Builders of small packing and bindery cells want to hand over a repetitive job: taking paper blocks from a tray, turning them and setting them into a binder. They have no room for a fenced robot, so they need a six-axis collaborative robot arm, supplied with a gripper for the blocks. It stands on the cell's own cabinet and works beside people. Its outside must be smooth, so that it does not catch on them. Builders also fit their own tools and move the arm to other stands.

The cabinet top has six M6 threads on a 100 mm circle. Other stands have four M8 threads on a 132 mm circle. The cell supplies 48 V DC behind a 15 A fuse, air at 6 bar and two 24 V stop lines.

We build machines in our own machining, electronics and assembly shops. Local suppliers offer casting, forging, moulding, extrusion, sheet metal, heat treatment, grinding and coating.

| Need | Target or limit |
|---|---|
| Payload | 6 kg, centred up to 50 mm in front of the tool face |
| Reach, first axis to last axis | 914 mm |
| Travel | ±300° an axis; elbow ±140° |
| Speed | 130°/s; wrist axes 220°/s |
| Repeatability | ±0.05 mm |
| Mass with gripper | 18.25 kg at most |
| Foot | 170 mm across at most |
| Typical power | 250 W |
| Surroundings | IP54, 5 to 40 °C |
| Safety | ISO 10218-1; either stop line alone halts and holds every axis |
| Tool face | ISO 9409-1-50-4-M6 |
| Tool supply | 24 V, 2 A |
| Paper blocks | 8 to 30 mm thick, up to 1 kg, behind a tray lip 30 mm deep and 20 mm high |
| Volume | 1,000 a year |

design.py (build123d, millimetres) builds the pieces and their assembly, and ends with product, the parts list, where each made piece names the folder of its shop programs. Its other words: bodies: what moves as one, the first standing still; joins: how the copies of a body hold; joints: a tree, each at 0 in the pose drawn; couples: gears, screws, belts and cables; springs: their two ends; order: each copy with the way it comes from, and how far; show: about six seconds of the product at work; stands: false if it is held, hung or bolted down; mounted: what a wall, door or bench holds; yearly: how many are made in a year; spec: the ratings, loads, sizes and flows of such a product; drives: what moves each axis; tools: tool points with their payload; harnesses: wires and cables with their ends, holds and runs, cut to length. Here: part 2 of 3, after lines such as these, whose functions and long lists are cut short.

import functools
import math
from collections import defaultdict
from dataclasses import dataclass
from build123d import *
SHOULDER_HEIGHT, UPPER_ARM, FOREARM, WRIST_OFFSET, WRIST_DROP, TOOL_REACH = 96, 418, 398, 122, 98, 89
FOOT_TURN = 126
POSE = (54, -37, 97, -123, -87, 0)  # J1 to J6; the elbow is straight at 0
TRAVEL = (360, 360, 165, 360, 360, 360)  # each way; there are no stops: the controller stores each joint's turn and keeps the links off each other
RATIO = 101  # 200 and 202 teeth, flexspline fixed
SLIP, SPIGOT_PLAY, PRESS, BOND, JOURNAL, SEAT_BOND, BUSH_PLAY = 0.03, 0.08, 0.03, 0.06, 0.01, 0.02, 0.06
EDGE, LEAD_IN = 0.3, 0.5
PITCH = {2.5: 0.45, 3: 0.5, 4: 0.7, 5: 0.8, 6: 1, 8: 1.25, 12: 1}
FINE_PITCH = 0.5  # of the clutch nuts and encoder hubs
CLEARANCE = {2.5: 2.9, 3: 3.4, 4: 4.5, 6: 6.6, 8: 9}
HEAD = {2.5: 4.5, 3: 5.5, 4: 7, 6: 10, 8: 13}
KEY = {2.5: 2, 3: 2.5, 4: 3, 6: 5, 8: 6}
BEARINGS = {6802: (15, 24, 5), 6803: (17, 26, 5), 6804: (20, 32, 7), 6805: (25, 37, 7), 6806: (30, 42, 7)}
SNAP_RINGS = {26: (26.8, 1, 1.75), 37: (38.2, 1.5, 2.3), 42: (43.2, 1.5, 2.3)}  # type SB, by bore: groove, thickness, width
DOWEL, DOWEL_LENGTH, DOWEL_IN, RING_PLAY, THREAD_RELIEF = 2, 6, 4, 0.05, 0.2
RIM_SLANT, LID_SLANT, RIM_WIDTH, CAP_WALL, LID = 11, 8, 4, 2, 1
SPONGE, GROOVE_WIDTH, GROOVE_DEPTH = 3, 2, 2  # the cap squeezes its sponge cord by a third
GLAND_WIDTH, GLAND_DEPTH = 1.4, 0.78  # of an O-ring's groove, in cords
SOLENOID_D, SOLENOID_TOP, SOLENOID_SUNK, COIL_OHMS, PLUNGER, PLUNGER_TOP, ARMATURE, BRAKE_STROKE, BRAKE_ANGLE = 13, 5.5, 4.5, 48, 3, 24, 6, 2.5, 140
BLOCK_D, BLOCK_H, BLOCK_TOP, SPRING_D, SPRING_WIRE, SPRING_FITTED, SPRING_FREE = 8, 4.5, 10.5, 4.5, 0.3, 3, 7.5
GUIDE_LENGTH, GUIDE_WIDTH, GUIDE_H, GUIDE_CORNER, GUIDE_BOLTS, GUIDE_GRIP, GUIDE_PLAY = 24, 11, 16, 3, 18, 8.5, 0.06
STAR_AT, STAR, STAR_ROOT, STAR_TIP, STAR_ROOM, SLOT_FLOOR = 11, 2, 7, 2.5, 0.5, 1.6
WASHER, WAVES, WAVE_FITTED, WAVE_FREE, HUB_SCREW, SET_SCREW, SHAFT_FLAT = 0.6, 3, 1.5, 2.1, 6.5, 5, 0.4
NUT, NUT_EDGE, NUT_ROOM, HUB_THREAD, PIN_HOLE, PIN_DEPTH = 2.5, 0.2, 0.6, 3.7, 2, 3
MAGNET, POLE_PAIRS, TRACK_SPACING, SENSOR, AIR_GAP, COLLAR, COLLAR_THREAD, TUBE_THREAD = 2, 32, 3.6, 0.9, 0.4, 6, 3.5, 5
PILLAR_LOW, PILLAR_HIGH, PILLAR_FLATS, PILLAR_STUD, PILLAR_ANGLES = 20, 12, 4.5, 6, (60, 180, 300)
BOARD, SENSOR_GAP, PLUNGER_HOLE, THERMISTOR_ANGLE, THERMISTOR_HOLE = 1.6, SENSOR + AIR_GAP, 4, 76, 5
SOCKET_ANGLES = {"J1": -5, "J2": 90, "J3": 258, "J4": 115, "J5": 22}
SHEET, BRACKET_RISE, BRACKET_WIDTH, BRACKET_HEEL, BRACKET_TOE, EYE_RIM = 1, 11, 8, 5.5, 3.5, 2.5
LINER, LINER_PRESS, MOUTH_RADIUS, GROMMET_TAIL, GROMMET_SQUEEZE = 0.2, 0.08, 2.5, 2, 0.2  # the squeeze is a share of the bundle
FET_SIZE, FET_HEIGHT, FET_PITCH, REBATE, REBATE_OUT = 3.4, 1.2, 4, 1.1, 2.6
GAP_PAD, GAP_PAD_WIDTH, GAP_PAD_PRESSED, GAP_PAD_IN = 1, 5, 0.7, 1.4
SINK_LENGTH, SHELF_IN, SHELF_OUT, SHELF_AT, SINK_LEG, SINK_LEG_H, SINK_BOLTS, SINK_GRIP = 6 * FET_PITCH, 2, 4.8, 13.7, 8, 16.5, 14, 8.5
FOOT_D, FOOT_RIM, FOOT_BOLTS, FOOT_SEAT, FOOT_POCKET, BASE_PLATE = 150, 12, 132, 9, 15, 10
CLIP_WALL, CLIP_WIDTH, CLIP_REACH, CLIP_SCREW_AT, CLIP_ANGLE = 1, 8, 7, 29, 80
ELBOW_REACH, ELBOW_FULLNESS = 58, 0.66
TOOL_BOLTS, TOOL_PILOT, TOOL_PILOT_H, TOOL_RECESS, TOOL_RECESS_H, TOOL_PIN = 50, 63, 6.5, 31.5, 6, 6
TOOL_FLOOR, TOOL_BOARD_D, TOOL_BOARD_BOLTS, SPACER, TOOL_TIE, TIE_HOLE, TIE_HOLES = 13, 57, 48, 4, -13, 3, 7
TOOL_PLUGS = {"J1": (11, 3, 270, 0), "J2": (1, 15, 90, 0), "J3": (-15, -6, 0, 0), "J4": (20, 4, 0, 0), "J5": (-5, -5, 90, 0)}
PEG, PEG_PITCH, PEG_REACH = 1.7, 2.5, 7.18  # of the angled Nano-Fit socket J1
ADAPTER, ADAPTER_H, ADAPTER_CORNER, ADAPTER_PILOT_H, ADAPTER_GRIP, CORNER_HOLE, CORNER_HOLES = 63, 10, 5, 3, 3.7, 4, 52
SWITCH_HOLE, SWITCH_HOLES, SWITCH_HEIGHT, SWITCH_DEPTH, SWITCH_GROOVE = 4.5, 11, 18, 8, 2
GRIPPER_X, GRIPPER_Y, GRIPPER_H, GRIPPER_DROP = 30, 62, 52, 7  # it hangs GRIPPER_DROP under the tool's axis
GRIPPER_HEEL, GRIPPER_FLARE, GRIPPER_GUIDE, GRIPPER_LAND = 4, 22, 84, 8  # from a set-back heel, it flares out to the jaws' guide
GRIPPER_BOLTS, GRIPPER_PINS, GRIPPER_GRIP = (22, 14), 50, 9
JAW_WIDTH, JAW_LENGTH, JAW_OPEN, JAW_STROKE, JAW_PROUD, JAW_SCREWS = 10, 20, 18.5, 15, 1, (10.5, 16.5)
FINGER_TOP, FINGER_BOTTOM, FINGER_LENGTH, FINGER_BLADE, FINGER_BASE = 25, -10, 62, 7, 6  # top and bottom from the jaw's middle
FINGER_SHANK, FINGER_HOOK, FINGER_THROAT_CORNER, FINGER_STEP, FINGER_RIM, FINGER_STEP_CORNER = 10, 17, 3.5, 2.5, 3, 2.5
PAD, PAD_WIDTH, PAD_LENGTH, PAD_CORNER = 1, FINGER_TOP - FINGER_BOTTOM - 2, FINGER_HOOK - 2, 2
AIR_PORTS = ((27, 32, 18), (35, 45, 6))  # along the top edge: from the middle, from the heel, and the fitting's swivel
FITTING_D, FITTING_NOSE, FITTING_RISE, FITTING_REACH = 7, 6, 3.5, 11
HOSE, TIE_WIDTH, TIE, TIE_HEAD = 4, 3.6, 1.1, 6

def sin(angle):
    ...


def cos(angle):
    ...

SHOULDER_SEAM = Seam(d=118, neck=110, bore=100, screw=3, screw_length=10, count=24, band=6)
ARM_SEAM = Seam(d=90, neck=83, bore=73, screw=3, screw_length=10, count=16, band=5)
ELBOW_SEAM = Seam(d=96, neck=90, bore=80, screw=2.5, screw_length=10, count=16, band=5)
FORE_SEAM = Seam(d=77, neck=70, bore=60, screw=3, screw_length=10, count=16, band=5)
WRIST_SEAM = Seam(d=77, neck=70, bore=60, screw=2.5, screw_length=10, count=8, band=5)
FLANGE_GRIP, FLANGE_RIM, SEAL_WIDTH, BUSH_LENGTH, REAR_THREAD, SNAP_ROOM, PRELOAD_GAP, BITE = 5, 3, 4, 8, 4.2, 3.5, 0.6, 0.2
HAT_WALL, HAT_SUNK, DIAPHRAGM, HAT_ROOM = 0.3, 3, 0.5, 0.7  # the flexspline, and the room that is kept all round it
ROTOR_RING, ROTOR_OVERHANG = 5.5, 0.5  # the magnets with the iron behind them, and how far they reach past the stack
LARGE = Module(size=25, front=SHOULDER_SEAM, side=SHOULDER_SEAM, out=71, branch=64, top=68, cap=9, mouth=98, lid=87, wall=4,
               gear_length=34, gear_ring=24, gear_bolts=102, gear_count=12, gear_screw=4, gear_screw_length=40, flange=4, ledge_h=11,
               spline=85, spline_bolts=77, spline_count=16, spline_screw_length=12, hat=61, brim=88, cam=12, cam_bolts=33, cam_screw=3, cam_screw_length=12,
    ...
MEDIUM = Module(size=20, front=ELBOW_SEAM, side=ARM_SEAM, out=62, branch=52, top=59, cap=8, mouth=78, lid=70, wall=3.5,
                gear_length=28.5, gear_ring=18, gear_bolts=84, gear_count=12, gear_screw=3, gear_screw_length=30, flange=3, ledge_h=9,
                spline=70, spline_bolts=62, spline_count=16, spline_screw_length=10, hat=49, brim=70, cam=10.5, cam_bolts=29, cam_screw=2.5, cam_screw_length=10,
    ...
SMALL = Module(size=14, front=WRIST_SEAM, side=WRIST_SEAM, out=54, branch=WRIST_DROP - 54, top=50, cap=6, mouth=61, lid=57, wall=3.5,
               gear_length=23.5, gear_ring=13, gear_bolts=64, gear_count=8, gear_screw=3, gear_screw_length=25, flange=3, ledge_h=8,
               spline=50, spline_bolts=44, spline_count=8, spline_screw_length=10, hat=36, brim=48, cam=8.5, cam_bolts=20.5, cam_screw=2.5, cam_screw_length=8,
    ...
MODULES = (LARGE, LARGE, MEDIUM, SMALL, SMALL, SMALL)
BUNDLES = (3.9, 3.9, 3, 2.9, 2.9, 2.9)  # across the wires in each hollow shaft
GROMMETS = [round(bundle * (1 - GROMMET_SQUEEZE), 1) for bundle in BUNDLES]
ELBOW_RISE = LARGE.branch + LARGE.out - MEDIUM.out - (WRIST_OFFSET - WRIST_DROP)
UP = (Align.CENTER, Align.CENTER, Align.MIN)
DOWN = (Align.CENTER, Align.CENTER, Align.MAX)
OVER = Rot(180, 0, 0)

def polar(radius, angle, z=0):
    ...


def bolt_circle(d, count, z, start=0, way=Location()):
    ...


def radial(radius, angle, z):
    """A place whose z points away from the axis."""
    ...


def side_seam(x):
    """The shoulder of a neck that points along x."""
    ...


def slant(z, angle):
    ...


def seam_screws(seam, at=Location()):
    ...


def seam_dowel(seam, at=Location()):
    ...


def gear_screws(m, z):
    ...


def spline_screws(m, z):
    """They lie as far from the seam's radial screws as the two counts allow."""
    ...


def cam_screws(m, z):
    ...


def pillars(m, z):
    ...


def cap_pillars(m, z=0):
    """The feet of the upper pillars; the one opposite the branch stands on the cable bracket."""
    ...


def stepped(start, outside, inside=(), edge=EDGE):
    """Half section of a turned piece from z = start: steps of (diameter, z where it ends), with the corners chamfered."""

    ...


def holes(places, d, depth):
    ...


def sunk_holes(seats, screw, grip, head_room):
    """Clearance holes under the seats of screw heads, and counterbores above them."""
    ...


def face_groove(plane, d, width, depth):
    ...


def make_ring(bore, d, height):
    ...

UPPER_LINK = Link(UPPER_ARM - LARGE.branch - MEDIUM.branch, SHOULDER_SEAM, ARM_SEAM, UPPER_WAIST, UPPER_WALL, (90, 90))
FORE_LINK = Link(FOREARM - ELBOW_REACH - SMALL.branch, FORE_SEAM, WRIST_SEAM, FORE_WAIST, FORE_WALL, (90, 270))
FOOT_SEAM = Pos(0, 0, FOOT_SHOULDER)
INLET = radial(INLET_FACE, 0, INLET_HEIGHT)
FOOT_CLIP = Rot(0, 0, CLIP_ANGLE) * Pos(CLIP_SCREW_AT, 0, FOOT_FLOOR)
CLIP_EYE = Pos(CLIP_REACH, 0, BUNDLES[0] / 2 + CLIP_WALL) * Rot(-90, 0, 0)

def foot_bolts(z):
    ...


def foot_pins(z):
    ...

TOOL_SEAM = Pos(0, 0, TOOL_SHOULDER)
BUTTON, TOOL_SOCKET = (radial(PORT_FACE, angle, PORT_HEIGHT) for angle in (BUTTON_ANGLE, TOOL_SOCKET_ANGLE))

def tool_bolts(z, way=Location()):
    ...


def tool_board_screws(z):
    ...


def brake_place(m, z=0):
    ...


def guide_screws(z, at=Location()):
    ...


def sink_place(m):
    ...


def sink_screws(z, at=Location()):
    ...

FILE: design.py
def make_brake_guide():
    """The star's arms pass through its slot. The raised block bears below the slot and its plunger above, so that the blow can't cock it."""
    with BuildPart() as guide:
        with BuildSketch():
            RectangleRounded(GUIDE_WIDTH, GUIDE_LENGTH, GUIDE_CORNER)
        extrude(amount=GUIDE_H)
        holes([OVER], SOLENOID_D, SOLENOID_TOP)
        holes([OVER], BLOCK_D, STAR_AT + STAR + STAR_ROOM)
        holes([OVER], PLUNGER, GUIDE_H)
        with Locations((-SLOT_FLOOR, 0, STAR_AT + STAR / 2)):
            Box(GUIDE_WIDTH, GUIDE_LENGTH, STAR + 2 * STAR_ROOM, align=(Align.MAX, Align.CENTER, Align.CENTER), mode=Mode.SUBTRACT)
        sunk_holes(guide_screws(GUIDE_GRIP), 2.5, GUIDE_GRIP, GUIDE_H)
    return guide.part


def make_brake_spring():
    return make_ring(SPRING_D - 2 * SPRING_WIRE, SPRING_D, SPRING_FITTED)


def collar_holes(m):
    return bolt_circle((m.tube + m.collar) / 2, 2, m.collar_at + COLLAR)


def make_encoder_hub(m):
    """Its plain bore centres it on the tube; a pin driver screws it home from above, until its lip meets the tube's end."""
    end = m.collar_at + COLLAR
    with BuildPart() as hub:
        revolve(stepped(m.collar_at - MAGNET, [(m.magnet_seat - SLIP, m.collar_at), (m.collar, end)],
                        [(m.tube + SLIP, m.tube_end - COLLAR_THREAD), (m.tube, m.tube_end), (m.liner_bore, end)]))
        holes([Pos(0, 0, m.tube_end)], m.tube + THREAD_RELIEF, 2 * FINE_PITCH)
        holes(collar_holes(m), PIN_HOLE, PIN_DEPTH)
    return hub.part


def make_drive_board(m):
    with BuildPart() as board:
        Cylinder(m.board / 2, BOARD, align=UP)
        Hole(m.tube / 2 + 1)
        with Locations(*pillars(m, BOARD)):
            Hole(2.7 / 2)
        with Locations(polar(m.brake_at, BRAKE_ANGLE, BOARD)):
            Hole(PLUNGER_HOLE / 2)
    return board.part


def tie_holes():
    return [Pos(side * TIE_HOLES / 2, TOOL_TIE, BOARD) for side in (-1, 1)]


def make_tool_board():
    with BuildPart() as board:
        Cylinder(TOOL_BOARD_D / 2, BOARD, align=UP)
        with Locations(*tool_board_screws(BOARD)):
            Hole(2.7 / 2)
        with Locations(*tie_holes()):
            Hole(TIE_HOLE / 2)
        with Locations(Pos(*TOOL_PLUGS["J1"][:2]) * Pos(0, -PEG_REACH)), GridLocations(PEG_PITCH, 0, 2, 1):
            Hole(PEG / 2)
    return board.part


def make_cable_bracket(m):
    """A Z of sheet from a pillar to the axis, where its eye lets the plugs through and then takes a split grommet."""
    toe, riser, rim = -m.pillar_at - BRACKET_TOE, -m.pillar_at + BRACKET_HEEL, m.eye + 2 * EYE_RIM
    with BuildPart() as bracket:
        with BuildSketch(Plane.XZ) as side:
            Polygon((toe, 0), (riser + SHEET, 0), (riser + SHEET, BRACKET_RISE), (rim, BRACKET_RISE), (rim, BRACKET_RISE + SHEET),
                    (riser, BRACKET_RISE + SHEET), (riser, SHEET), (toe, SHEET), align=None)
            for radius, heights in ((SHEET, (SHEET, BRACKET_RISE)), (2 * SHEET, (0, BRACKET_RISE + SHEET))):
                fillet([v for v in side.vertices() if riser - 0.1 < v.X < riser + SHEET + 0.1 and round(v.Y, 3) in heights], radius)
        extrude(amount=rim, both=True)
        with BuildSketch():
            Rectangle(-toe, BRACKET_WIDTH, align=(Align.MAX, Align.CENTER))
            Circle(rim / 2)
        extrude(amount=2 * BRACKET_RISE, both=True, mode=Mode.INTERSECT)
        Hole(m.eye / 2)
        with Locations((-m.pillar_at, 0)):
            Hole(CLEARANCE[2.5] / 2)
    return bracket.part


# ---------------------------------------------------------------- gripper


def gripper_screws(z):
    return [Pos(x * GRIPPER_BOLTS[0] / 2, y * GRIPPER_BOLTS[1] / 2, z) for x in (-1, 1) for y in (-1, 1)]


def gripper_pins(z):
    return bolt_circle(GRIPPER_PINS, 2, z, 90)


def corner_holes():
    return [Pos(x * CORNER_HOLES / 2, y * CORNER_HOLES / 2, ADAPTER_H) for x in (-1, 1) for y in (-1, 1)]


def finger_screws(z):
    return [Pos(0, y, z) for y in JAW_SCREWS]


def air_ports():
    """In the top face; y is the way that the hose leaves."""
    return [Plane((GRIPPER_X / 2, y, z), (0, -cos(swivel), -sin(swivel)), (1, 0, 0)).location for y, z, swivel in AIR_PORTS]


def on_adapter(seats):
    return [Pos(-GRIPPER_DROP, 0, ADAPTER_H) * seat for seat in seats]


def make_adapter():
    """Its back is the counterpart of ISO 9409-1-50-4-M6."""
    with BuildPart() as adapter:
        with BuildSketch():
            RectangleRounded(ADAPTER, ADAPTER, ADAPTER_CORNER)
        extrude(amount=ADAPTER_H)
        Cylinder((TOOL_RECESS - SLIP) / 2, ADAPTER_PILOT_H, align=DOWN)
        chamfer(adapter.edges().group_by(Axis.Z)[0], LEAD_IN)
        sunk_holes(tool_bolts(ADAPTER_GRIP), 6, ADAPTER_GRIP, ADAPTER_H)
        holes([Pos(TOOL_BOLTS / 2, 0, ADAPTER_H)], TOOL_PIN + 0.05, ADAPTER_H)
        holes(on_adapter(gripper_screws(0)), 4, ADAPTER_H + ADAPTER_PILOT_H)
        holes(on_adapter(gripper_pins(0)), DOWEL, ADAPTER_H)
        holes(corner_holes(), CORNER_HOLE, ADAPTER_H)
    return adapter.part


def make_right_finger():
    """A hook: its shank reaches over the top of the paper block, and its end, stepped down to a thin blade, hangs beside the block."""
    height, throat = FINGER_TOP - FINGER_BOTTOM, FINGER_LENGTH - FINGER_HOOK - FINGER_BASE
    with BuildPart() as finger:
        with BuildSketch(Plane.YZ.offset(FINGER_BOTTOM)):
            Rectangle(JAW_LENGTH, FINGER_BASE, align=Align.MIN)
            Rectangle(FINGER_BLADE, FINGER_LENGTH, align=Align.MIN)
        extrude(amount=height)
        with BuildSketch(Plane.XZ), Locations((FINGER_TOP - FINGER_SHANK, FINGER_BASE)):
            RectangleRounded(height, throat, FINGER_THROAT_CORNER, align=(Align.MAX, Align.MIN))
        extrude(amount=-FINGER_BLADE, mode=Mode.SUBTRACT)
        with BuildSketch(Plane.XZ.offset(-FINGER_BLADE)), Locations((FINGER_TOP - FINGER_SHANK, FINGER_LENGTH - FINGER_RIM)):
            RectangleRounded(height, FINGER_HOOK + throat / 2, FINGER_STEP_CORNER, align=Align.MAX)
        extrude(amount=FINGER_STEP, mode=Mode.SUBTRACT)
        holes(finger_screws(FINGER_BASE), CLEARANCE[3], FINGER_BASE)
    return finger.part


def make_left_finger():
    with BuildPart() as finger:
        add(make_right_finger())
        mirror(about=Plane.YZ, mode=Mode.REPLACE)
    return finger.part


def make_finger_pad():
    with BuildPart() as pad:
        with BuildSketch():
            RectangleRounded(PAD_WIDTH, PAD_LENGTH, PAD_CORNER)
        extrude(amount=PAD)
    return pad.part

# ---------------------------------------------------------------- bought parts


def make_gripper_body():
    with BuildPart() as body:
        with BuildSketch(Plane.YZ):
            with BuildLine():
                side = Polyline((0, 0), (GRIPPER_Y / 2 - GRIPPER_HEEL, 0), (GRIPPER_Y / 2 - GRIPPER_HEEL, GRIPPER_HEEL), (GRIPPER_Y / 2, GRIPPER_HEEL), (GRIPPER_Y / 2, GRIPPER_FLARE))
                flare = TangentArc(side @ 1, (GRIPPER_GUIDE / 2, GRIPPER_H - GRIPPER_LAND), tangent=(0, 1))
                Polyline(flare @ 1, (GRIPPER_GUIDE / 2, GRIPPER_H), (0, GRIPPER_H))
                mirror(about=Plane.YZ)
            make_face()
        extrude(amount=GRIPPER_X / 2, both=True)
        with Locations(*bolt_circle(2 * JAW_OPEN + JAW_LENGTH - JAW_STROKE, 2, GRIPPER_H - 9, 90)):
            Box(JAW_WIDTH + 0.1, JAW_LENGTH + JAW_STROKE, 9, align=UP, mode=Mode.SUBTRACT)
            Box(JAW_WIDTH + 3.1, JAW_LENGTH + JAW_STROKE, 4.1, align=UP, mode=Mode.SUBTRACT)
        sunk_holes(gripper_screws(GRIPPER_GRIP), 4, GRIPPER_GRIP, GRIPPER_H)
        holes(gripper_pins(3), DOWEL + 0.05, 3)
        holes(air_ports(), 5, 5)
        switches = [Pos(side * SWITCH_HOLES / 2, GRIPPER_Y / 2, SWITCH_HEIGHT) for side in (-1, 1)]
        holes([seat * Rot(-90, 0, 0) for seat in switches], SWITCH_HOLE, SWITCH_DEPTH)
        with Locations(*switches):  # grooves for the leads of position switches
            Box(SWITCH_HOLE - 1.5, 2 * SWITCH_GROOVE, SWITCH_HEIGHT, align=DOWN, mode=Mode.SUBTRACT)
    return body.part


def make_gripper_jaw():
    with BuildPart() as jaw:
        with Locations((0, JAW_LENGTH / 2, -JAW_PROUD - 8.95)):
            Box(JAW_WIDTH, JAW_LENGTH, JAW_PROUD + 8.95, align=UP)
            Box(JAW_WIDTH + 3, JAW_LENGTH, 4, align=UP)
        holes(finger_screws(0), 3, 8)
    return jaw.part


def make_air_fitting():
    with BuildPart() as fitting:
        revolve(stepped(-3.5, [(5, 0), (FITTING_D, 2 * FITTING_RISE)]))
        with Locations(Pos(0, 0, FITTING_RISE) * Rot(-90, 0, 0)):
            Cylinder(FITTING_NOSE / 2, FITTING_REACH, align=UP)
    return fitting.part


@dataclass
class Tie:
    """A double-loop cable tie round a limb; its small loop, on +x, lies askew as the hoses run."""

    body: str
    on: str
    at: Location
    d: float
    skew: float
    head_angle: float


def tie_loop(tie):
    return Pos(tie.d / 2 + TIE + HOSE + 0.2, 0, 0) * Rot(tie.skew, 0, 0)


def make_cable_tie(tie):
    with BuildPart() as strap:
        for place, bore in ((Location(), tie.d), (tie_loop(tie), 2 * HOSE)):
            add(place * Pos(0, 0, -TIE_WIDTH / 2) * make_ring(bore, bore + 2 * TIE, TIE_WIDTH))
        with Locations(radial(tie.d / 2 + TIE / 2, tie.head_angle, 0)):
            Box(TIE_HEAD, TIE_HEAD, 4, align=UP)
    return strap.part


def gear_race(m, play):
    """The vee of the crossed roller bearing, as points of a half section."""
    r, z = m.spline / 2 + play, m.gear_back - m.gear_ring / 2 - 1
    return [(r, z - 3), (r + 3, z), (r, z + 3)]


def gland(plane, bore, cord):
    face_groove(plane, bore + cord, GLAND_WIDTH * cord, GLAND_DEPTH * cord)


def make_reducer_casing(m):
    """Outer race of the crossed roller bearing, with the flexspline hat: its thin diaphragm lies sunk in its thick brim."""
    front, back, hat = m.gear_back - m.gear_ring, m.gear_back, m.hat / 2
    race, sunk = gear_race(m, 0.05), back - HAT_SUNK
    with BuildPart() as casing:
        with BuildSketch(Plane.XZ):
            Polygon((hat, m.gear_face + 1), (hat + HAT_WALL, m.gear_face + 1), (hat + HAT_WALL, sunk - DIAPHRAGM), (race[0][0], sunk - DIAPHRAGM), *race[::-1],
                    (race[0][0], front), (m.front.neck / 2, front), (m.front.neck / 2, back), (m.brim / 2, back), (m.brim / 2, sunk), (hat, sunk), align=None)
        revolve()
        holes(gear_screws(m, front), CLEARANCE[m.gear_screw], m.gear_ring)
        gland(Plane.XY.offset(back), *m.rear_ring)
    return casing.part


def make_reducer_output(m):
    """Circular spline with the inner race."""
    bore, race, back = m.hat / 2 + HAT_WALL + 0.1, gear_race(m, -SLIP / 2), m.gear_back - HAT_SUNK - DIAPHRAGM - HAT_ROOM
    with BuildPart() as output:
        with BuildSketch(Plane.XZ):
            Polygon((bore, m.gear_face), (race[0][0], m.gear_face), *race, (race[0][0], back), (bore, back), align=None)
        revolve()
        holes(spline_screws(m, m.gear_face), m.gear_screw, 9)
        gland(-Plane.XY.offset(m.gear_face), *m.front_ring)
    return output.part


def make_wave_generator(m):
    start = m.gear_face + 1
    with BuildPart() as cam:
        revolve(stepped(start, [(m.hat - 0.1, start + m.cam)], [(m.land + 1, m.shaft_nose), (m.shaft_head + SLIP, start + m.cam)]))
        sunk_holes(cam_screws(m, start + 3), m.cam_screw, m.cam - 4.5, 3)
    return cam.part


def make_stator(m):
    first, last = m.stack_at, m.stack_at + m.stack
    with BuildPart() as stator:
        revolve(stepped(first - m.winding, [(m.stator - 4, first), (m.stator - BOND, last), (m.stator - 4, last + m.winding)],
                        [(m.rotor + 3, first), (m.rotor + 1, last), (m.rotor + 3, last + m.winding)]))
    return stator.part


def make_rotor(m):
    """Its carrier is bonded to the shaft along the front half, and is hollow behind."""
    first, last = m.stack_at - ROTOR_OVERHANG, m.stack_at + m.stack + ROTOR_OVERHANG
    with BuildPart() as rotor:
        revolve(stepped(m.bearing_back, [(m.journal + 2.8, first), (m.rotor, last)], [(m.journal, (first + last) / 2), (m.rotor - 2 * ROTOR_RING, last)]))
    return rotor.part


def make_bearing_ring(number, outer):
    bore, d, width = BEARINGS[number]
    land = round(bore + 0.32 * (d - bore), 1) + 0.06 * outer
    race = [(land, width / 3 - 0.03 * outer), (land + 2, 2 * width / 3 + 0.03 * outer), (land, width)]
    with BuildPart() as ring:
        revolve(stepped(0, [(d, width)], race, 0) if outer else stepped(0, race, [(bore, width)], 0))
        if outer:  # the shields lie below the faces
            holes([Pos(0, 0, width), OVER], d - 3, 0.3)
    return ring.part


def make_shaft_seal(m):
    return make_ring(m.shaft_head, m.seal, SEAL_WIDTH)


def make_tube_seal(m):
    return make_ring(m.land, m.tube_seal, m.tube_seal_width)


def make_tube_liner(m):
    """Pushed into the output tube, between the lips of flange and encoder hub, it keeps the twisting wires off the steel."""
    return Pos(0, 0, -m.out) * make_ring(m.liner_bore, m.tube - 2 + LINER_PRESS, m.liner_length)


def make_gap_pad():
    """As the board presses it into the rebate. Laid flush with the shelf's outer edge, it ends under the transistors, clear of the encoder ring."""
    land, floor, flank = -GAP_PAD_PRESSED, -GAP_PAD_PRESSED - REBATE, -FET_SIZE / 2
    with BuildPart() as pad:
        with BuildSketch(Plane.YZ):
            Polygon((-SHELF_OUT, 0), (-SHELF_OUT, land), (-REBATE_OUT, land), (-REBATE_OUT, floor), (GAP_PAD_IN, floor),
                    (GAP_PAD_IN, -FET_HEIGHT), (flank, -FET_HEIGHT), (flank, 0), align=None)
        extrude(amount=SINK_LENGTH / 2, both=True)
    return pad.part


def make_tail_bush(m):
    """As sold: pressing it in closes its bore to the running play."""
    with BuildPart() as bush:
        revolve(stepped(0, [(m.tube + 2 + PRESS, BUSH_LENGTH)], [(m.tube + BUSH_PLAY + PRESS, BUSH_LENGTH)]))
    return bush.part


def make_snap_ring(m):
    groove, thickness, width = SNAP_RINGS[m.front_seat]
    with BuildPart() as ring:
        add(make_ring(groove - 2 * width, groove, thickness))
        Box(groove, groove / 4, thickness, align=(Align.MIN, Align.CENTER, Align.MIN), mode=Mode.SUBTRACT)
    return ring.part


def make_preload_washer(m):
    return make_ring(m.rear_seat - 3, m.rear_seat - 0.3, PRELOAD_GAP + BITE)


def make_friction_washer(m):
    return make_ring(m.star_seat + 0.2, m.hub_d, WASHER)


def make_brake_wave_washer(m):
    rise = (WAVE_FITTED + BITE - m.wave) / 2
    rims = [Edge.make_spline([polar(d / 2, a, rise * (1 - cos(WAVES * a))).position for a in range(0, 360, 15)], periodic=True) for d in (m.star_seat + 0.2, m.hub_d)]
    with BuildPart() as washer:
        add(Solid.extrude(Face.make_surface_from_curves(*rims), (0, 0, m.wave)))
    return washer.part


def make_encoder_ring(m):
    return make_ring(m.magnet_seat, m.magnet, MAGNET)


def make_solenoid():
    with BuildPart() as solenoid:
        revolve(stepped(0.1 - SOLENOID_SUNK, [(SOLENOID_D - SLIP, SOLENOID_TOP)]))
        holes([Pos(0, 0, SOLENOID_TOP)], PLUNGER + 0.1, 1)
        holes([Pos(0, 0, SOLENOID_TOP - 1)], ARMATURE + 0.1, 2 * BRAKE_STROKE)
    return solenoid.part


def make_plunger():
    """Drawn in by the current: the brake is released. Its end stands out through the board, where a finger frees the joint without power."""
    head = SOLENOID_TOP - 1 - BRAKE_STROKE
    with BuildPart() as plunger:
        revolve(stepped(head - BRAKE_STROKE, [(ARMATURE, head), (PLUNGER - GUIDE_PLAY, PLUNGER_TOP)]))
    return plunger.part


def make_o_ring(bore, cord):
    with BuildPart() as ring:
        Torus((bore + cord) / 2, cord / 2)
    return ring.part


def make_cap_seal(m):
    """As sold, before the cap squeezes it."""
    return make_ring(m.mouth + RIM_WIDTH - GROOVE_WIDTH, m.mouth + RIM_WIDTH + GROOVE_WIDTH, SPONGE)


def make_grommet(n):
    """As sold: the bracket's eye closes it on the bundle, and its soft tail leads the wires into the tube."""
    eye, bore = MODULES[n - 1].eye, GROMMETS[n - 1]
    with BuildPart() as grommet:
        revolve(stepped(-1 - GROMMET_TAIL, [(bore + 3, -1), (eye + 2, 0), (eye, SHEET), (eye + 2, SHEET + 2)], [(bore, SHEET + 2)]))
    return grommet.part


def make_cable_clip():
    """A P-clip on the foot's floor."""
    with BuildPart() as clip:
        with Locations((CLIP_REACH, 0)):
            Box(CLIP_REACH + CLIP_WIDTH / 2, CLIP_WIDTH, 2 * CLIP_WALL, align=(Align.MAX, Align.CENTER, Align.MIN))
        with Locations(CLIP_EYE):
            Cylinder(BUNDLES[0] / 2 + CLIP_WALL, CLIP_WIDTH)
            Cylinder(BUNDLES[0] / 2, CLIP_WIDTH, mode=Mode.SUBTRACT)
        Hole(CLEARANCE[3] / 2)
    return clip.part


def make_pillar(length, stud):
    with BuildPart() as pillar:
        with BuildSketch():
            RegularPolygon(PILLAR_FLATS / 2, 6, major_radius=False)
        extrude(amount=length)
        Cylinder(2.5 / 2, stud, align=DOWN)
        holes([Pos(0, 0, length)], 2.5, 7.5)
    return pillar.part


def make_screw(d, length):
    with BuildPart() as screw:
        revolve(stepped(-length, [(d, 0), (HEAD[d], d)], edge=0))
        chamfer(screw.edges().group_by(Axis.Z)[-1] + screw.edges().group_by(Axis.Z)[0], d / 10)
        with BuildSketch(Plane.XY.offset(d)):
            RegularPolygon(KEY[d] / 2, 6, major_radius=False)
        extrude(amount=-0.55 * d, mode=Mode.SUBTRACT)
    return screw.part


def make_seam_screw(seam):
    """ISO 14581, as it lies in its countersink."""
    r, head, top, tip = seam.screw / 2, seam.head / 2, seam.head_height - seam.cone, -seam.tip
    with BuildPart() as screw:
        with BuildSketch(Plane.XZ):
            Polygon((0, tip), (r - EDGE, tip), (r, tip + EDGE), (r, -seam.cone), (head, head - seam.sink / 2), (head, top), (0, top), align=None)
        revolve()
        with BuildSketch():
            RegularPolygon(0.9 * r, 6)
        extrude(amount=-0.7 * r, mode=Mode.SUBTRACT)
    return screw.part


def make_set_screw(d, length):
    with BuildPart() as screw:
        revolve(stepped(-length, [(d, 0)]))
        with BuildSketch():
            RegularPolygon(d / 4, 6, major_radius=False)
        extrude(amount=-d / 2, mode=Mode.SUBTRACT)
    return screw.part


def make_dowel(d, length):
    with BuildPart() as dowel:
        revolve(stepped(0, [(d, length)], edge=d / 10))
    return dowel.part


def make_socket(thread):
    """M12 panel connector."""
    with BuildPart() as socket:
        revolve(stepped(-thread, [(12, 12)]))
        with BuildSketch():
            RegularPolygon(7, 6, major_radius=False)
        extrude(amount=4)
        holes([Pos(0, 0, 12)], 9.5, 7)
    return socket.part


def make_button():
    with BuildPart() as button:
        revolve(stepped(-8, [(12, 0), (14, 1.5), (9, 2.5)]))
    return button.part


# ---------------------------------------------------------------- the chain of axes, in the pose


def turned(axis):
    return Rot(0, 0, POSE[axis - 1])


def across(m):
    """From a joint to the one whose output sits in its branch."""
    return side_seam(m.branch) * Pos(0, 0, m.out)


FOOT = Pos(0, 0, BASE_PLATE) * Rot(0, 0, FOOT_TURN)
OUT_1 = FOOT * Pos(0, 0, SHOULDER_HEIGHT)
CASE_1 = OUT_1 * turned(1)
OUT_2 = CASE_1 * across(LARGE)
CASE_2 = OUT_2 * turned(2)
UPPER = CASE_2 * side_seam(LARGE.branch)
CASE_3 = CASE_2 * Pos(UPPER_ARM, 0, 0) * Rot(0, 0, 180)
OUT_3 = CASE_3 * Rot(0, 0, 180) * turned(3)
ELBOW = OUT_3 * Pos(0, 0, -MEDIUM.out - ELBOW_RISE)
FORE = ELBOW * side_seam(ELBOW_REACH)
CASE_4 = ELBOW * Pos(FOREARM, 0, 0) * Rot(0, 180, 0)
OUT_4 = CASE_4 * turned(4)
CASE_5 = OUT_4 * across(SMALL).inverse()
OUT_5 = CASE_5 * turned(5)
CASE_6 = OUT_5 * across(SMALL).inverse()
OUT_6 = CASE_6 * turned(6)
TOOL = OUT_6 * Pos(0, 0, -TOOL_REACH)
HAND = TOOL * OVER
GRIPPER = HAND * on_adapter([Location()])[0]
JAWS = [GRIPPER * Rot(0, 0, angle) * Pos(0, JAW_OPEN, GRIPPER_H + JAW_PROUD) for angle in (0, 180)]
CASES = (CASE_1, CASE_2, CASE_3, CASE_4, CASE_5, CASE_6)
OUTS = (OUT_1, OUT_2, OUT_3, OUT_4, OUT_5, OUT_6)
TIES = (Tie("upper arm", "Housing 25-2", CASE_2 * Pos(0, 0, LARGE.skirt + 1.6) * Rot(0, 0, -33), SHOULDER_SEAM.d, -85, 60),
        Tie("upper arm", "Upper cover-1", UPPER * Pos(0, 0, 152) * Rot(0, 0, 145), 80, 10, -20),
        Tie("upper arm", "Upper cover-1", UPPER * Pos(0, 0, UPPER_LINK.length - 4) * Rot(0, 0, 110), ARM_SEAM.d, 0, 15),
        Tie("forearm", "Elbow-1", FORE * Pos(0, 0, -3) * Rot(0, 0, 90), WRIST_SEAM.d, -10, -15),
        Tie("forearm", "Forearm cover-1", FORE * Pos(0, 0, 128) * Rot(0, 0, 85), 64, 0, 170),
        Tie("forearm", "Housing 14-1", CASE_4 * Pos(0, 0, SMALL.skirt + 4) * Rot(0, 0, -135), WRIST_SEAM.d, -110, 180),
        Tie("tool", "Tool flange-1", TOOL * TOOL_SEAM * Pos(0, 0, -2) * Rot(0, 0, -50), WRIST_SEAM.d, -60, -120))
LINKS = ("base", "shoulder", "upper arm", "forearm", "wrist 1", "wrist 2", "tool")


def point(frame, x=0, y=0, z=0):
    return [round(v, 3) for v in (frame * Pos(x, y, z)).position]


def way(frame, x=0, y=0, z=0):
    return [round(v, 6) for v in (frame * Pos(x, y, z)).position - frame.position]


# ---------------------------------------------------------------- copies, joins and order of assembly

places, bodies, joins, order = defaultdict(list), defaultdict(list), [], []


def copy(piece, body, place):
    places[piece].append(place)
    bodies[body].append(f"{piece}-{len(places[piece])}")
    return bodies[body][-1]


def put(names, frame, travel):
    """A step in which copies come along the frame's z, from its minus side if the travel is negative."""
    return {"put": [names] if isinstance(names, str) else names, "from": way(frame, z=math.copysign(1, travel)), "travel": abs(travel)}


def group(name, first, *steps):
    order.append({"group": name, "steps": [{"put": [first] if isinstance(first, str) else first}, *steps]})
    return "@" + name


def screws(d, length, body, frame, seats, travel=40):
    return put([copy(f"Screw M{d}x{length}", body, frame * seat) for seat in seats], frame * seats[0], travel)


def build_joint(n):
    """Joint n as a unit, up to its board and pillars; gives the names of its copies."""
    m, case, out = MODULES[n - 1], CASES[n - 1], OUTS[n - 1]
    fixed, output = (LINKS[n], LINKS[n - 1]) if n < 3 else (LINKS[n - 1], LINKS[n])
    fast, brake, star, c = f"J{n} rotor", f"J{n} brake", f"J{n} star", {"body": fixed}

    def fit(kind, body, z=0, piece=None, place=Location()):
        c[kind] = copy(piece or f"{kind} {m.size}", body, (out if body == output else case) * Pos(0, 0, z) * place)
        return c[kind]

    def bearing(end, number, z):
        return [fit(f"{end} inner", fast, z, f"Bearing {number} inner"), fit(f"{end} outer", fixed, z, f"Bearing {number} outer")]

    rotor = group(f"J{n} shaft", fit("Front plate", fixed),
                  put(bearing("front", m.bearings[0], m.bearing_at), case, 20),
                  put(fit("Snap ring", fixed, m.bearing_back), case, 20),
                  put(fit("Shaft seal", fixed, m.seal_at), case, -20),
                  put(fit("Motor shaft", fast), case, -100),
                  put(fit("Rotor", fast), case, 80),
                  put(bearing("rear", m.bearings[1], m.floor), case, 50),
                  put(fit("Tail bush", fast, m.shaft_end - BUSH_LENGTH), case, 20),
                  put(fit("Tube seal", fast, m.shaft_nose), case, -20),
                  put(fit("Wave generator", fast), case, -20),
                  screws(m.cam_screw, m.cam_screw_length, fast, case, cam_screws(m, m.gear_face + 4)))
    clutch = group(f"J{n} slip hub", fit("Brake hub", fast),
                   put(fit("Brake wave washer", fast, m.wave_at), case, 20),
                   put(fit("Lower washer", fast, m.wave_at + WAVE_FITTED, f"Friction washer {m.size}"), case, 20),
                   put(fit("Brake star", star, m.motor_back + STAR_AT), case, 20),
                   put(fit("Friction washer", fast, m.nut_at - WASHER), case, 20),
                   put(fit("Clutch nut", fast, m.nut_at), case, 20),
                   put(fit("Encoder ring", fast, m.magnet_at), case, 20))
    magnet = group(f"J{n} magnet", [fit("Solenoid", fixed, 0, "Brake solenoid", brake_place(m)), fit("Plunger", brake, 0, "Brake plunger", brake_place(m))],
                   put(fit("Spring", fixed, SOLENOID_TOP, "Brake spring", brake_place(m)), case, 30),
                   put(fit("Block", brake, 0, "Brake block", brake_place(m)), case, 30),
                   put(fit("Guide", fixed, 0, "Brake guide", brake_place(m)), case, 30))
    set_screw, cooling = radial(m.tail / 2 - SHAFT_FLAT + SET_SCREW, 0, m.set_screw_at), []
    if m.heat_bridge:
        cooling = [put(fit("Bridge", fixed, 0, "Heat bridge", sink_place(m)), case, 40),
                   screws(2.5, 12, fixed, case, sink_screws(SINK_GRIP, sink_place(m))),
                   put(fit("Pad", fixed, PILLAR_LOW, "Gap pad", sink_place(m)), case, 20)]
        joins.append([c["Pad"], c["Bridge"], "glue"])  # by its tacky side
    motor = group(f"J{n} motor", fit("Motor housing", fixed),
                  put(fit("Stator", fixed), case, -60),
                  put(fit("Preload washer", fixed, m.hub_at - BITE), case, -60),
                  put(rotor, case, -100),
                  put(magnet, case, 40),
                  screws(2.5, 12, fixed, case, guide_screws(GUIDE_GRIP, brake_place(m))),
                  put(clutch, case, 40),
                  put(fit("Set screw", fast, 0, "Set screw M3x5", set_screw), case * set_screw, 50),
                  *cooling,
                  put([copy("Board pillar", fixed, case * p) for p in pillars(m, m.motor_back)], case, 40))
    member = group(f"J{n} output", fit("Output flange", output), put(fit("Output tube", output), case, 20), put(fit("Tube liner", output), case, 130))
    encoder = group(f"J{n} encoder", fit("Encoder hub", output), put(fit("Joint ring", output, m.board_top + SENSOR_GAP, f"Encoder ring {m.size}"), case, -10))
    c["grip wires"] = put(fit("Grommet", fixed, m.board_top + BRACKET_RISE, f"Grommet {GROMMETS[n - 1]}"), case, 10)
    posts = [copy("Cap pillar", fixed, case * p) for p in cap_pillars(m)]
    c["Pillar"] = posts[0]
    c["unit"] = group(f"J{n} unit", fit("Housing", fixed),
                      put(motor, case, -130),
                      put(fit("Reducer O-ring", fixed, m.gear_back - GLAND_DEPTH * m.rear_ring[1] / 2), case, -60),
                      put([fit("Reducer casing", fixed), fit("Reducer output", output)], case, -60),
                      screws(m.gear_screw, m.gear_screw_length, fixed, case, gear_screws(m, m.gear_back - m.gear_ring), 70),
                      put(fit("Output O-ring", output, m.gear_face + GLAND_DEPTH * m.front_ring[1] / 2), case, -20),
                      put(member, case, -130),
                      screws(m.gear_screw, m.spline_screw_length, output, out, spline_screws(m, m.gear_face - FLANGE_GRIP)),
                      put(fit("Drive board", fixed, m.board_at), case, 60),
                      put(encoder, case, 60),
                      put(fit("Cable bracket", fixed, m.board_top), case, 60),
                      put(posts, case, 60))
    for one, other, how in (("front outer", "Front plate", "glue"), ("front inner", "Motor shaft", "press"), ("rear inner", "Motor shaft", "press"),
                            ("Shaft seal", "Front plate", "press"), ("Tube seal", "Motor shaft", "press"), ("Tail bush", "Motor shaft", "press"),
                            ("Rotor", "Motor shaft", "glue"), ("Stator", "Motor housing", "glue"), ("Block", "Plunger", "glue"),
                            ("Encoder ring", "Brake hub", "glue"), ("Joint ring", "Encoder hub", "glue"), ("Output tube", "Output flange", "press"),
                            ("Tube liner", "Output tube", "press"), ("Solenoid", "Guide", "glue"), ("Snap ring", "Front plate", "snap")):
        joins.append([c[one], c[other], how])
    return c


def close_seam(seam, at, body, necked, arriving, neck_first, band=True):
    """Gives the steps: dowel, the arriving unit, the ring of screws and the band. neck_first: the neck is on the arm already.
    A link's seams have no band: their spigots go in with flange sealant."""
    dowel = copy("Dowel 2x6", body, seam_dowel(seam, at) * Pos(0, 0, -DOWEL_IN))
    joins.append([dowel, necked, "press"])
    if neck_first:
        steps = [put(dowel, at, 15), put(arriving, at, 40)]
    else:
        steps = [put(group(f"{necked} with dowel", arriving, put(dowel, at, 15)), at, -40)]
    steps += [put(copy(f"Seam screw M{seam.screw}", body, seat), seat, 20) for seat in seam_screws(seam, at)]
    return [*steps, {"put": [copy(f"Seam band {seam.d}", body, at)], "in_place": "opened"}] if band else steps


def fit_covers(piece, body, at):
    sides = [at * Rot(0, 0, angle) for angle in (0, 180)]
    halves = [copy(piece, body, side) for side in sides]
    joins.append([*halves[::-1], "snap"])
    order.extend(put(half, side * Rot(-90, 0, 0), 70) for half, side in zip(halves, sides))


def build_arm():
    """From the base plate to the tool flange; gives the joints' copies."""
    plate, foot = copy("Base plate", "base", Rot(0, 0, FOOT_TURN)), copy("Foot", "base", FOOT)
    pins = [copy("Dowel 4x16", "base", FOOT * p) for p in foot_pins(-8)]
    joins.extend([pin, plate, "press"] for pin in pins)
    units = j1, j2, j3, j4, j5, j6 = [build_joint(n) for n in range(1, 7)]
    flange, elbow = copy("Tool flange", "tool", TOOL), copy("Elbow", "forearm", ELBOW)
    tool_end = group("tool end", flange,
                     put([copy("Board spacer", "tool", TOOL * p) for p in tool_board_screws(TOOL_FLOOR)], TOOL, 40),
                     put(copy("Tool board", "tool", TOOL * Pos(0, 0, TOOL_FLOOR + SPACER)), TOOL, 40),
                     screws(2.5, 10, "tool", TOOL, tool_board_screws(TOOL_FLOOR + SPACER + BOARD)),
                     put(copy("Tool socket", "tool", TOOL * TOOL_SOCKET), TOOL * TOOL_SOCKET, 20),
                     put(copy("Guide button", "tool", TOOL * BUTTON), TOOL * BUTTON, 20))
    base = group("foot with socket", foot, put(copy("Arm socket", "base", FOOT * INLET), FOOT * INLET, 30),
                 put(copy("Cable clip", "base", FOOT * FOOT_CLIP), FOOT, 40), screws(3, 6, "base", FOOT, [FOOT_CLIP * Pos(0, 0, 2 * CLIP_WALL)]))
    upper_arm = copy("Upper arm", "upper arm", UPPER * Rot(0, 0, -UPPER_LINK.dowels[0]))
    forearm = copy("Forearm", "forearm", FORE * Rot(0, 0, -FORE_LINK.dowels[0]))
    # Upper arm and J1 are joined to J2 on the bench, where a straight driver reaches every screw
    shoulder = group("shoulder with upper arm", j2["unit"],
                     *close_seam(SHOULDER_SEAM, UPPER, "upper arm", j2["Housing"], upper_arm, True, band=False),
                     *close_seam(SHOULDER_SEAM, CASE_1 * side_seam(LARGE.branch), "shoulder", j1["Housing"], j1["unit"], False))
    order.extend([{"put": [plate]}, put(pins, FOOT, 20), put(base, FOOT, 20), screws(8, 18, "base", FOOT, foot_bolts(FOOT_SEAT)),
                  *close_seam(SHOULDER_SEAM, FOOT * FOOT_SEAM, "base", foot, shoulder, True),
                  *close_seam(ARM_SEAM, CASE_3 * side_seam(MEDIUM.branch), "upper arm", j3["Housing"], j3["unit"], False, band=False),
                  *close_seam(ELBOW_SEAM, ELBOW * Pos(0, 0, ELBOW_RISE), "forearm", elbow, elbow, False),
                  *close_seam(FORE_SEAM, FORE, "forearm", elbow, forearm, True, band=False),
                  *close_seam(WRIST_SEAM, CASE_4 * side_seam(SMALL.branch), "forearm", j4["Housing"], j4["unit"], False, band=False),
                  *close_seam(WRIST_SEAM, CASE_5 * side_seam(SMALL.branch), "wrist 1", j5["Housing"], j5["unit"], False),
                  *close_seam(WRIST_SEAM, CASE_6 * side_seam(SMALL.branch), "wrist 2", j6["Housing"], j6["unit"], False),
                  *close_seam(WRIST_SEAM, TOOL * TOOL_SEAM, "tool", flange, tool_end, False)])
    order.extend(unit["grip wires"] for unit in units)
    return units


def fit_caps(units):
    for m, case, unit in zip(MODULES, CASES, units):
        body, top = unit["body"], case * slant(m.top + m.cap, LID_SLANT).offset(-LID).location
        ring = copy(f"Cap seal {m.size}", body, case * slant(m.top, RIM_SLANT).offset(-(GROOVE_DEPTH + SPONGE) / 2).location)
        cap, lid = copy(f"Cap {m.size}", body, case), copy(f"Lid {m.size}", body, top)
        order.extend([put(ring, case, 30), put(cap, case, 40), screws(2.5, 8, body, case, cap_pillars(m, PILLAR_HIGH + CAP_WALL)), put(lid, top, 10)])
        joins.append([lid, cap, "glue"])  # an adhesive film that peels off

def fit_gripper():
    pin, adapter = copy("Dowel 6x12", "tool", HAND * Pos(TOOL_BOLTS / 2, 0, -6)), copy("Gripper adapter", "tool", HAND)
    dowels = [copy("Dowel 2x6", "tool", GRIPPER * p) for p in gripper_pins(-DOWEL_IN)]
    joins.extend([[pin, "Tool flange-1", "press"], *([dowel, adapter, "press"] for dowel in dowels)])
    unit = [copy("Gripper body", "tool", GRIPPER), *(copy("Gripper jaw", f"jaw {k}", jaw) for k, jaw in enumerate(JAWS, 1))]
    order.extend([put(pin, HAND, 20), put(adapter, HAND, 20), screws(6, 10, "tool", HAND, tool_bolts(ADAPTER_GRIP)), put(dowels, HAND, 15),
                  put(unit, HAND, 20), screws(4, 16, "tool", GRIPPER, gripper_screws(GRIPPER_GRIP), 50)])
    order.extend(put(copy("Air fitting", "tool", GRIPPER * port), GRIPPER * port, 25) for port in air_ports())
    for k, (jaw, piece, up) in enumerate(zip(JAWS, ("Right finger", "Left finger"), (1, -1)), 1):
        face = jaw * Pos(up * (FINGER_TOP + FINGER_BOTTOM) / 2, 0, FINGER_LENGTH - FINGER_HOOK / 2) * Rot(90, 0, 0)
        finger, pad = copy(piece, f"jaw {k}", jaw), copy("Finger pad", f"jaw {k}", face)
        joins.append([pad, finger, "glue"])
        order.extend([put(group(f"finger {k}", finger, put(pad, face, 10)), jaw, 40), screws(3, 10, f"jaw {k}", jaw, finger_screws(FINGER_BASE), 80)])
    for n, tie in enumerate(TIES, 1):
        strap = copy(f"Cable tie {n}", tie.body, tie.at)
        order.append({"put": [strap], "in_place": "tied"})
        joins.append([strap, tie.on, "tie"])  # drawn tight by its ratchet


UNITS = build_arm()
fit_covers("Upper cover", "upper arm", UPPER)
fit_covers("Forearm cover", "forearm", FORE)
fit_caps(UNITS)
fit_gripper()


def copies(piece, shape):
    return [place * shape for place in places[piece]]


# ---------------------------------------------------------------- list of pieces

WHITE, GREY, BRIGHT = "#f2f3f5 gloss paint", "#8b9096", "aluminium"
pieces = {}


def made(name, material, finish):
    pieces[name] = {"folder": name.lower().replace(" ", "_"), "material": material, "finish": finish}


def bought(name, what, material, finish, grams, threads=()):
    pieces[name] = {"bought": what, "material": material, "finish": finish, "grams": round(grams, 1), **({"threads": threads} if threads else {})}


def threads(seats, d, depth, male=False, pitch=None):
    return [{"male": male, "d": d, "pitch": pitch or PITCH[d], "from": point(seat), "to": point(seat, z=-depth)} for seat in seats]


def stud(d, length):
    return threads([Location()], d, length, male=True)


for m in (LARGE, MEDIUM, SMALL):
    made(f"Housing {m.size}", "aluminium A356", WHITE)
    made(f"Cap {m.size}", "PC-ABS", f"{GREY} plastic")
    made(f"Lid {m.size}", "PC", "#f2f3f5 plastic")
    made(f"Output flange {m.size}", "aluminium 7075-T6", BRIGHT)
    for kind in ("Output tube", "Motor shaft"):
        made(f"{kind} {m.size}", "alloy steel 42CrMo4", "steel")
    made(f"Clutch nut {m.size}", "alloy steel 42CrMo4", "blackened steel")
    made(f"Brake star {m.size}", "steel C45", "blackened steel")
    made(f"Cable bracket {m.size}", "stainless steel 304", "stainless steel")
    made(f"Drive board {m.size}", "FR4", "green")
    for kind in ("Front plate", "Motor housing", "Brake hub", "Encoder hub"):
        made(f"{kind} {m.size}", "aluminium 6061-T6", BRIGHT)
    for kind, d, top, length, male in (("Brake hub", m.star_seat, m.magnet_at, HUB_THREAD, True), ("Clutch nut", m.star_seat, NUT, NUT, False),
                                       ("Output tube", m.tube, m.tube_end, TUBE_THREAD, True), ("Encoder hub", m.tube, m.tube_end, COLLAR_THREAD, False)):
        pieces[f"{kind} {m.size}"]["threads"] = threads([Pos(0, 0, top)], d, length, male, FINE_PITCH)
    reducer = f"strain wave reducer, hat type with crossed roller bearing, SHG-{m.size}-100"
    motor = f"frameless brushless motor {m.stator} x {m.stack}, 48 V {m.watts} W, {m.motor_nm} N m, with a 10k NTC in the winding"
    bought(f"Reducer casing {m.size}", reducer, "steel", "steel", 0.5 * m.gear_grams)
    bought(f"Reducer output {m.size}", reducer, "steel", "blackened steel", 0.38 * m.gear_grams, threads(spline_screws(m, m.gear_face), m.gear_screw, 9))
    bought(f"Wave generator {m.size}", reducer, "steel", "steel", 0.12 * m.gear_grams)
    bought(f"Stator {m.size}", motor, "steel", "copper", m.stator_grams)
    bought(f"Rotor {m.size}", motor, "steel", "blackened steel", m.rotor_grams)
    bought(f"Shaft seal {m.size}", f"radial shaft seal {m.shaft_head}x{m.seal}x{SEAL_WIDTH} NBR", "rubber NBR", "black rubber", m.seal / 12)
    bought(f"Tube seal {m.size}", f"radial shaft seal {m.land}x{m.tube_seal}x{m.tube_seal_width} NBR", "rubber NBR", "black rubber", m.tube_seal / 22)
    bought(f"Tube liner {m.size}", f"light-wall PTFE tubing {m.tube - 2} x {LINER}, {m.liner_length} long",
           "PTFE", "white plastic", m.liner_bore * m.liner_length / 720)
    bought(f"Tail bush {m.size}", f"oil-filled sintered bronze bush {m.tube}x{m.tube + 2}x{BUSH_LENGTH}, to 6 m/s", "sintered bronze", "bronze", m.tube / 6)
    bought(f"Snap ring {m.size}", f"snap ring for bores, circlip SB {m.front_seat}", "spring steel", "blackened steel", m.front_seat ** 2 / 550)
    bought(f"Preload washer {m.size}", f"wave washer {m.rear_seat - 3}x{m.rear_seat - 0.3} for bearing preload", "spring steel", "blackened steel", m.rear_seat / 60)
    bought(f"Brake wave washer {m.size}", f"wave washer {m.star_seat + 0.2}x{m.hub_d}x{m.wave}, free height {WAVE_FREE}, {m.wave_newtons} N at {WAVE_FITTED}",
           "spring steel", "blackened steel", m.hub_d * m.wave / 15)
    for kind in ("Preload washer", "Brake wave washer", "Snap ring"):
        pieces[f"{kind} {m.size}"]["flexible"] = True
    bought(f"Friction washer {m.size}", f"sintered bronze friction washer {m.star_seat + 0.2}x{m.hub_d}x{WASHER}, dry friction 0.3", "sintered bronze", "bronze", m.hub_d / 28)
    bought(f"Encoder ring {m.size}", f"nonius encoder ring {m.magnet_seat}x{m.magnet}x{MAGNET} on a steel carrier, {POLE_PAIRS} and {POLE_PAIRS - 1} pole pairs, poles {m.pole} wide",
           "steel", "dark grey plastic", 6.5)
    bought(f"Cap seal {m.size}", f"closed-cell EPDM foam cord {GROOVE_WIDTH}x{SPONGE}, spliced to a ring of {m.mouth + RIM_WIDTH}", "foam", "black rubber", m.mouth / 100)
    for kind, (bore, cord) in (("Reducer", m.rear_ring), ("Output", m.front_ring)):
        pieces[f"{kind} O-ring {m.size}"] = {"bought": f"ORING {bore}x{cord}"}
made("Elbow", "aluminium A356", WHITE)
for tube, cover in (("Upper arm", "Upper cover"), ("Forearm", "Forearm cover")):
    made(tube, "aluminium A356", BRIGHT)
    made(cover, "PC-ABS", WHITE)
for name in ("Base plate", "Foot", "Tool flange", "Gripper adapter", "Heat bridge"):
    made(name, "aluminium 6061-T6", BRIGHT)
for name in ("Brake block", "Brake guide"):
    made(name, "alloy steel 42CrMo4", "steel")
made("Brake spring", "spring steel", "steel")
made("Tool board", "FR4", "green")
for name in ("Right finger", "Left finger"):
    made(name, "phenolic laminate", "#6e4640 plastic")
made("Finger pad", "rubber NR", "#6e4640 rubber")
for name in places:
    kind, _, size = name.rpartition(" ")
    if kind == "Seam band":
        made(name, "rubber NBR", f"{GREY} rubber")
    elif standard := {"Screw": "ISO4762", "Set screw": "ISO4026", "Dowel": "ISO2338"}.get(kind):
        pieces[name] = {"bought": f"{standard} {size}"}
    elif kind == "Bearing 6806":
        bought(name, "ball bearing 6806, 30x42x7", "steel", "steel", 9 if size == "inner" else 15)
    elif kind.startswith("Bearing"):
        pieces[name] = {"bought": kind.upper()}
pieces["Screw M8x18"]["finish"] = "stainless steel"
for m, bore in zip(MODULES, GROMMETS):
    bought(f"Grommet {bore}", f"split rubber strain relief grommet {bore} x {m.eye}", "rubber", "black rubber", 0.5)
bought("Gap pad", f"soft silicone thermal gap pad {SINK_LENGTH} x {GAP_PAD_WIDTH} x {GAP_PAD}, 6 W/m K, insulating", "silicone", "grey rubber", 0.4)
bought("Cable clip", "P-clip for 4 mm, screw M3", "PA6", "white plastic", 0.3)
for name, length, thread in (("Board pillar", PILLAR_LOW, 3.5), ("Cap pillar", PILLAR_HIGH, PILLAR_STUD)):
    bought(name, f"hexagon pillar M2.5 x {length}, male-female", "brass", "brass", length / 8, stud(2.5, thread) + threads([Pos(0, 0, length)], 2.5, 7.5))
for seam in (SHOULDER_SEAM, WRIST_SEAM):
    bought(f"Seam screw M{seam.screw}", f"countersunk hexalobular screw to ISO 14581, M{seam.screw} x {seam.screw_length}, 10.9", "steel", "blackened steel",
           seam.screw ** 2 * seam.screw_length / 170, threads([Pos(0, 0, -seam.cone)], seam.screw, seam.tip - seam.cone, male=True))
bought("Board spacer", f"nylon spacer 2.7x5x{SPACER}", "PA6", "white plastic", 0.1)
SOLENOID_UNIT = f"pull solenoid {SOLENOID_D} x 10 with a hardened rod, stroke {BRAKE_STROKE}, {COIL_OHMS} ohm, holding at 1 W after a pulse of 48 V"
bought("Brake solenoid", SOLENOID_UNIT, "steel", "zinc steel", 7.5)
bought("Brake plunger", SOLENOID_UNIT, "steel", "steel", 1.8)
bought("Arm socket", "M12 hybrid panel plug, two power contacts of 63 V 16 A and two screened pairs, earth on its shell", "brass", "nickel", 22, stud(12, 12))
bought("Tool socket", "M12 panel socket, 12 pins, 30 V 1.5 A", "brass", "nickel", 14, stud(12, 8))
bought("Guide button", "push button 12 mm with blue ring light, IP65", "stainless steel", "#3d6fe0 plastic", 7, stud(12, 8))
GRIPPER_UNIT = f"pneumatic gripper cylinder, parallel jaws on two pistons, 6 bar, 120 N, stroke {JAW_STROKE} mm a jaw"
bought("Gripper body", GRIPPER_UNIT, "aluminium", BRIGHT, 190, threads(air_ports(), 5, 5))
bought("Gripper jaw", GRIPPER_UNIT, "steel", "steel", 18, threads(finger_screws(0), 3, 8))
bought("Air fitting", "miniature banjo elbow M5 with a barb and sleeve for 4 mm hose", "PBT-GF30", "black plastic", 3, stud(5, 3.5))
for n in range(1, len(TIES) + 1):
    bought(f"Cable tie {n}", f"double-loop cable tie {TIE_WIDTH} x 450", "PA6", "black plastic", 1.5)
    pieces[f"Cable tie {n}"]["flexible"] = True

# ---------------------------------------------------------------- motion

joints, couples, drives, springs = [], [], [], []
for n, (m, case, unit, angle, travel) in enumerate(zip(MODULES, CASES, UNITS, POSE, TRAVEL), 1):
    hinge = {"type": "hinge", "at": point(case, z=m.gear_back - m.gear_ring / 2), "axis": way(case, z=1)}
    joints.append({"name": f"J{n}", "on": LINKS[n - 1], "moves": LINKS[n], **hinge, "range": [-travel - angle, travel - angle]})
    joints.append({"name": f"J{n} rotor", "on": unit["body"], "moves": f"J{n} rotor", **hinge})
    couples.append({"follows": f"J{n} rotor", "drive": f"J{n}", "ratio": -RATIO if unit["body"] == LINKS[n] else RATIO,
                    "between": [unit["Wave generator"], unit["Reducer casing" if unit["body"] == LINKS[n] else "Reducer output"]], "unit": True})
    drives.append({"joint": f"J{n}", "by": [unit["Stator"], unit["Rotor"]], "rated": m.rated, "peak": m.peak, "speed": m.speed, "brake": True})
    seat = case * brake_place(m, SOLENOID_TOP)
    joints.append({"name": f"J{n} brake", "type": "slide", "on": unit["body"], "moves": f"J{n} brake", "at": point(seat), "axis": hinge["axis"],
                   "range": [0, BRAKE_STROKE], "holds_by": [unit["Solenoid"], unit["Plunger"]]})  # held only while current flows
    springs.append({"copy": unit["Spring"], "from": [unit["body"], point(seat)], "to": [f"J{n} brake", point(seat, z=SPRING_FITTED)]})
    joints.append({"name": f"J{n} star", "on": f"J{n} rotor", "moves": f"J{n} star", **hinge, "at": point(case, z=m.motor_back + STAR_AT + STAR / 2),
                   "holds_by": [unit["Lower washer"], unit["Brake star"]]})  # both washers grip; it turns only against the block
for n, jaw in enumerate(JAWS, 1):
    joints.append({"name": f"jaw {n}", "type": "slide", "on": "tool", "moves": f"jaw {n}", "at": point(jaw), "axis": way(jaw, y=-1), "range": [0, JAW_STROKE]})
    drives.append({"joint": f"jaw {n}", "by": ["Gripper body-1", f"Gripper jaw-{n}"], "rated": 60, "peak": 60, "speed": 100})


def move(seconds, *angles, grip=0):
    return {"move": {**{f"J{n}": angle for n, angle in enumerate(angles, 1)}, "jaw 1": grip, "jaw 2": grip}, "seconds": seconds}


TRAY, BINDER = (-90, 45, 20, 35, -25, -90), (35, 50, -30, 20, 45, 0)
show = [move(1.5, *TRAY), move(0.4, *TRAY, grip=JAW_STROKE), move(1.2, -25, 15, -15, -20, 10, -45, grip=JAW_STROKE),
        move(1.2, *BINDER, grip=JAW_STROKE), move(0.4, *BINDER), move(1.5, 0, 0, 0, 0, 0, 0)]

# ---------------------------------------------------------------- wiring
# Supply: 48 V from the control box, which is left out with its 15 A fuse, safety relay and braking resistor. Each motor can draw its full
# rating (10.2, 5.9 or 2.4 A); the controller plans the moves so that the arm stays under 14 A and the wrist with the tool under 6 A.
# A 6.3 A slow fuse on the elbow's board guards the thinner wires beyond it. The cable's earth and screen end on the socket's shell, in a bare thread.
# Power (J1, J2) and signals (J5, J6: the data pair and two 24 V stop lines) are chained from board to board as fine-stranded wires.
# The data pair is twisted 50 times a metre, and laid up with the others in one slack twist without a jacket, so that the joints can wind it.
# Each length is crimped and tested on the bench, and held on both sides of its joint. Its plugs pass the hollow shaft one after the other;
# in the wrist the bare contacts pass, and snap into their housings afterwards.
# The stop button has the controller halt the arm; the relay then opens both stop lines and the 48 V. Either line alone, without any
# software, shuts every bridge and drops every brake.
# Drive board: 48 V to the motor's bridge (J3, motor lead) and, fused and chopped, to the brake solenoid (J4, brake lead); 12 V 0.2 A for the gates;
# 5 V 0.2 A for the two encoders, whose sensors are on the board; 3.3 V 0.08 A for the controller and the winding's thermistor (J7).
# Tool board: 24 V 2 A, in two fused halves, and the outputs (J2), inputs and RS-485 (J4) for the tool socket; 3.3 V for the guide button (J3).
# The gripper takes 6 bar from a valve in the cabinet, through two hoses that are tied to the arm.

harnesses = []
# From the foot outward: amps, and gauge and number of the wires of each pole
BUS_AMPS, BUS_GAUGES, BUS_WIRES = (14, 14, 12, 6, 5.9, 3.5, 1.2), (22, 22, 16, 20, 25, 25, 25), (3, 3, 1, 1, 2, 2, 2)
POLE_COLOURS, SPLICE_TAIL = ("black", "red"), 20
PLUG_HEIGHTS = {"XT30": 21, "MR30": 19, "Nano-Fit 2": 16, "Nano-Fit 3": 16, "JST PH 2": 8, "JST SH 2": 7}
COLOURS = ("brown", "red", "blue", "black", "white", "green", "pink", "yellow", "grey", "violet", "orange", "white-blue")
SEAM_STEPS = ("Seam band 118-2", "Seam band 118-1", "@Housing 20-1 with dowel", "@Housing 14-1 with dowel", "Seam band 77-1", "Seam band 77-2", "Seam band 77-3")
# Free lengths: of each bus between its holds, and of its power and signal tails from a hold to their plugs
FREE = {"Bus 0": 225, "Bus 1": 230, "Bus 2": 420, "Bus 3": 580, "Bus 4": 175, "Bus 5": 175, "Bus 6": 130, "Inlet": 65,
        "Branch 25": (50, 28), "Branch 20": (45, 23), "Branch 14": (35, 18), "Arch 25": (45, 45), "Arch 20": (35, 34), "Arch 14": (28, 29), "Tool": (21, 29),
        "Motor 25": 85, "Motor 20": 77, "Motor 14": 66, "Brake 25": 55, "Brake 20": 50, "Brake 14": 45,
        "Thermistor 25": 72, "Thermistor 20": 66, "Thermistor 14": 60, "Tool outputs": 24, "Tool inputs": 21, "Button": 20}


def at_angle(case, radius, angle, z):
    return point(case * polar(radius, angle, z))


def round_board(m, case, plug, angle, rise_angle):
    """From under the board, round its edge and over into a socket."""
    edge, top = m.board / 2 + 2.8, m.board_top + PLUG_HEIGHTS[plug]
    return [at_angle(case, edge, rise_angle, m.board_at - 1), at_angle(case, edge - 0.5, rise_angle, m.board_top + 7),
            at_angle(case, (edge + m.socket_at) / 2 - 1, (angle + rise_angle) / 2, top + 4)]


def flying_leads(copy_name, place, pitch):
    """A bought part's own wires, which leave along the z of a place."""
    return {"on": copy_name, "by": "lead", "at": point(place), "out": way(place, z=1), "row": way(place, y=1), "pitch": pitch}


def plugs(board, refs, lengths, ways, **more):
    """The power and the signal tail of a bus, each as its end, free length and points."""
    return [({"board": board, "ref": ref, "keyed": "like sockets on a board are wired alike", **more}, length, points) for ref, length, points in zip(refs, lengths, ways)]


def branch_side(n):
    """Where a bus meets joint n through its branch: the tie on a pillar, the tails, and the points from the tie into the branch."""
    m, case, unit, angle = MODULES[n - 1], CASES[n - 1], UNITS[n - 1], PILLAR_ANGLES[0]
    tie = case * Rot(0, 0, angle) * Pos(m.pillar_at + 2.5, -4.5, m.board_top + 8) * Rot(5, -30, 0)
    ways = [[at_angle(case, m.socket_at + 2, SOCKET_ANGLES["J1"] + 24, m.board_top + PLUG_HEIGHTS[m.branch_plug] + 4)], []]
    edge = m.board / 2 + 3
    points = [at_angle(case, edge, angle - 8, m.board_at), at_angle(case, edge + 1, angle / 2, m.motor_back), point(case, m.cup / 2 + 6, 4, 4)]
    return {"tie": unit["Pillar"], "at": point(tie), "along": way(tie, z=1)}, plugs(unit["Drive board"], ("J1", "J5"), FREE[f"Branch {m.size}"], ways), points
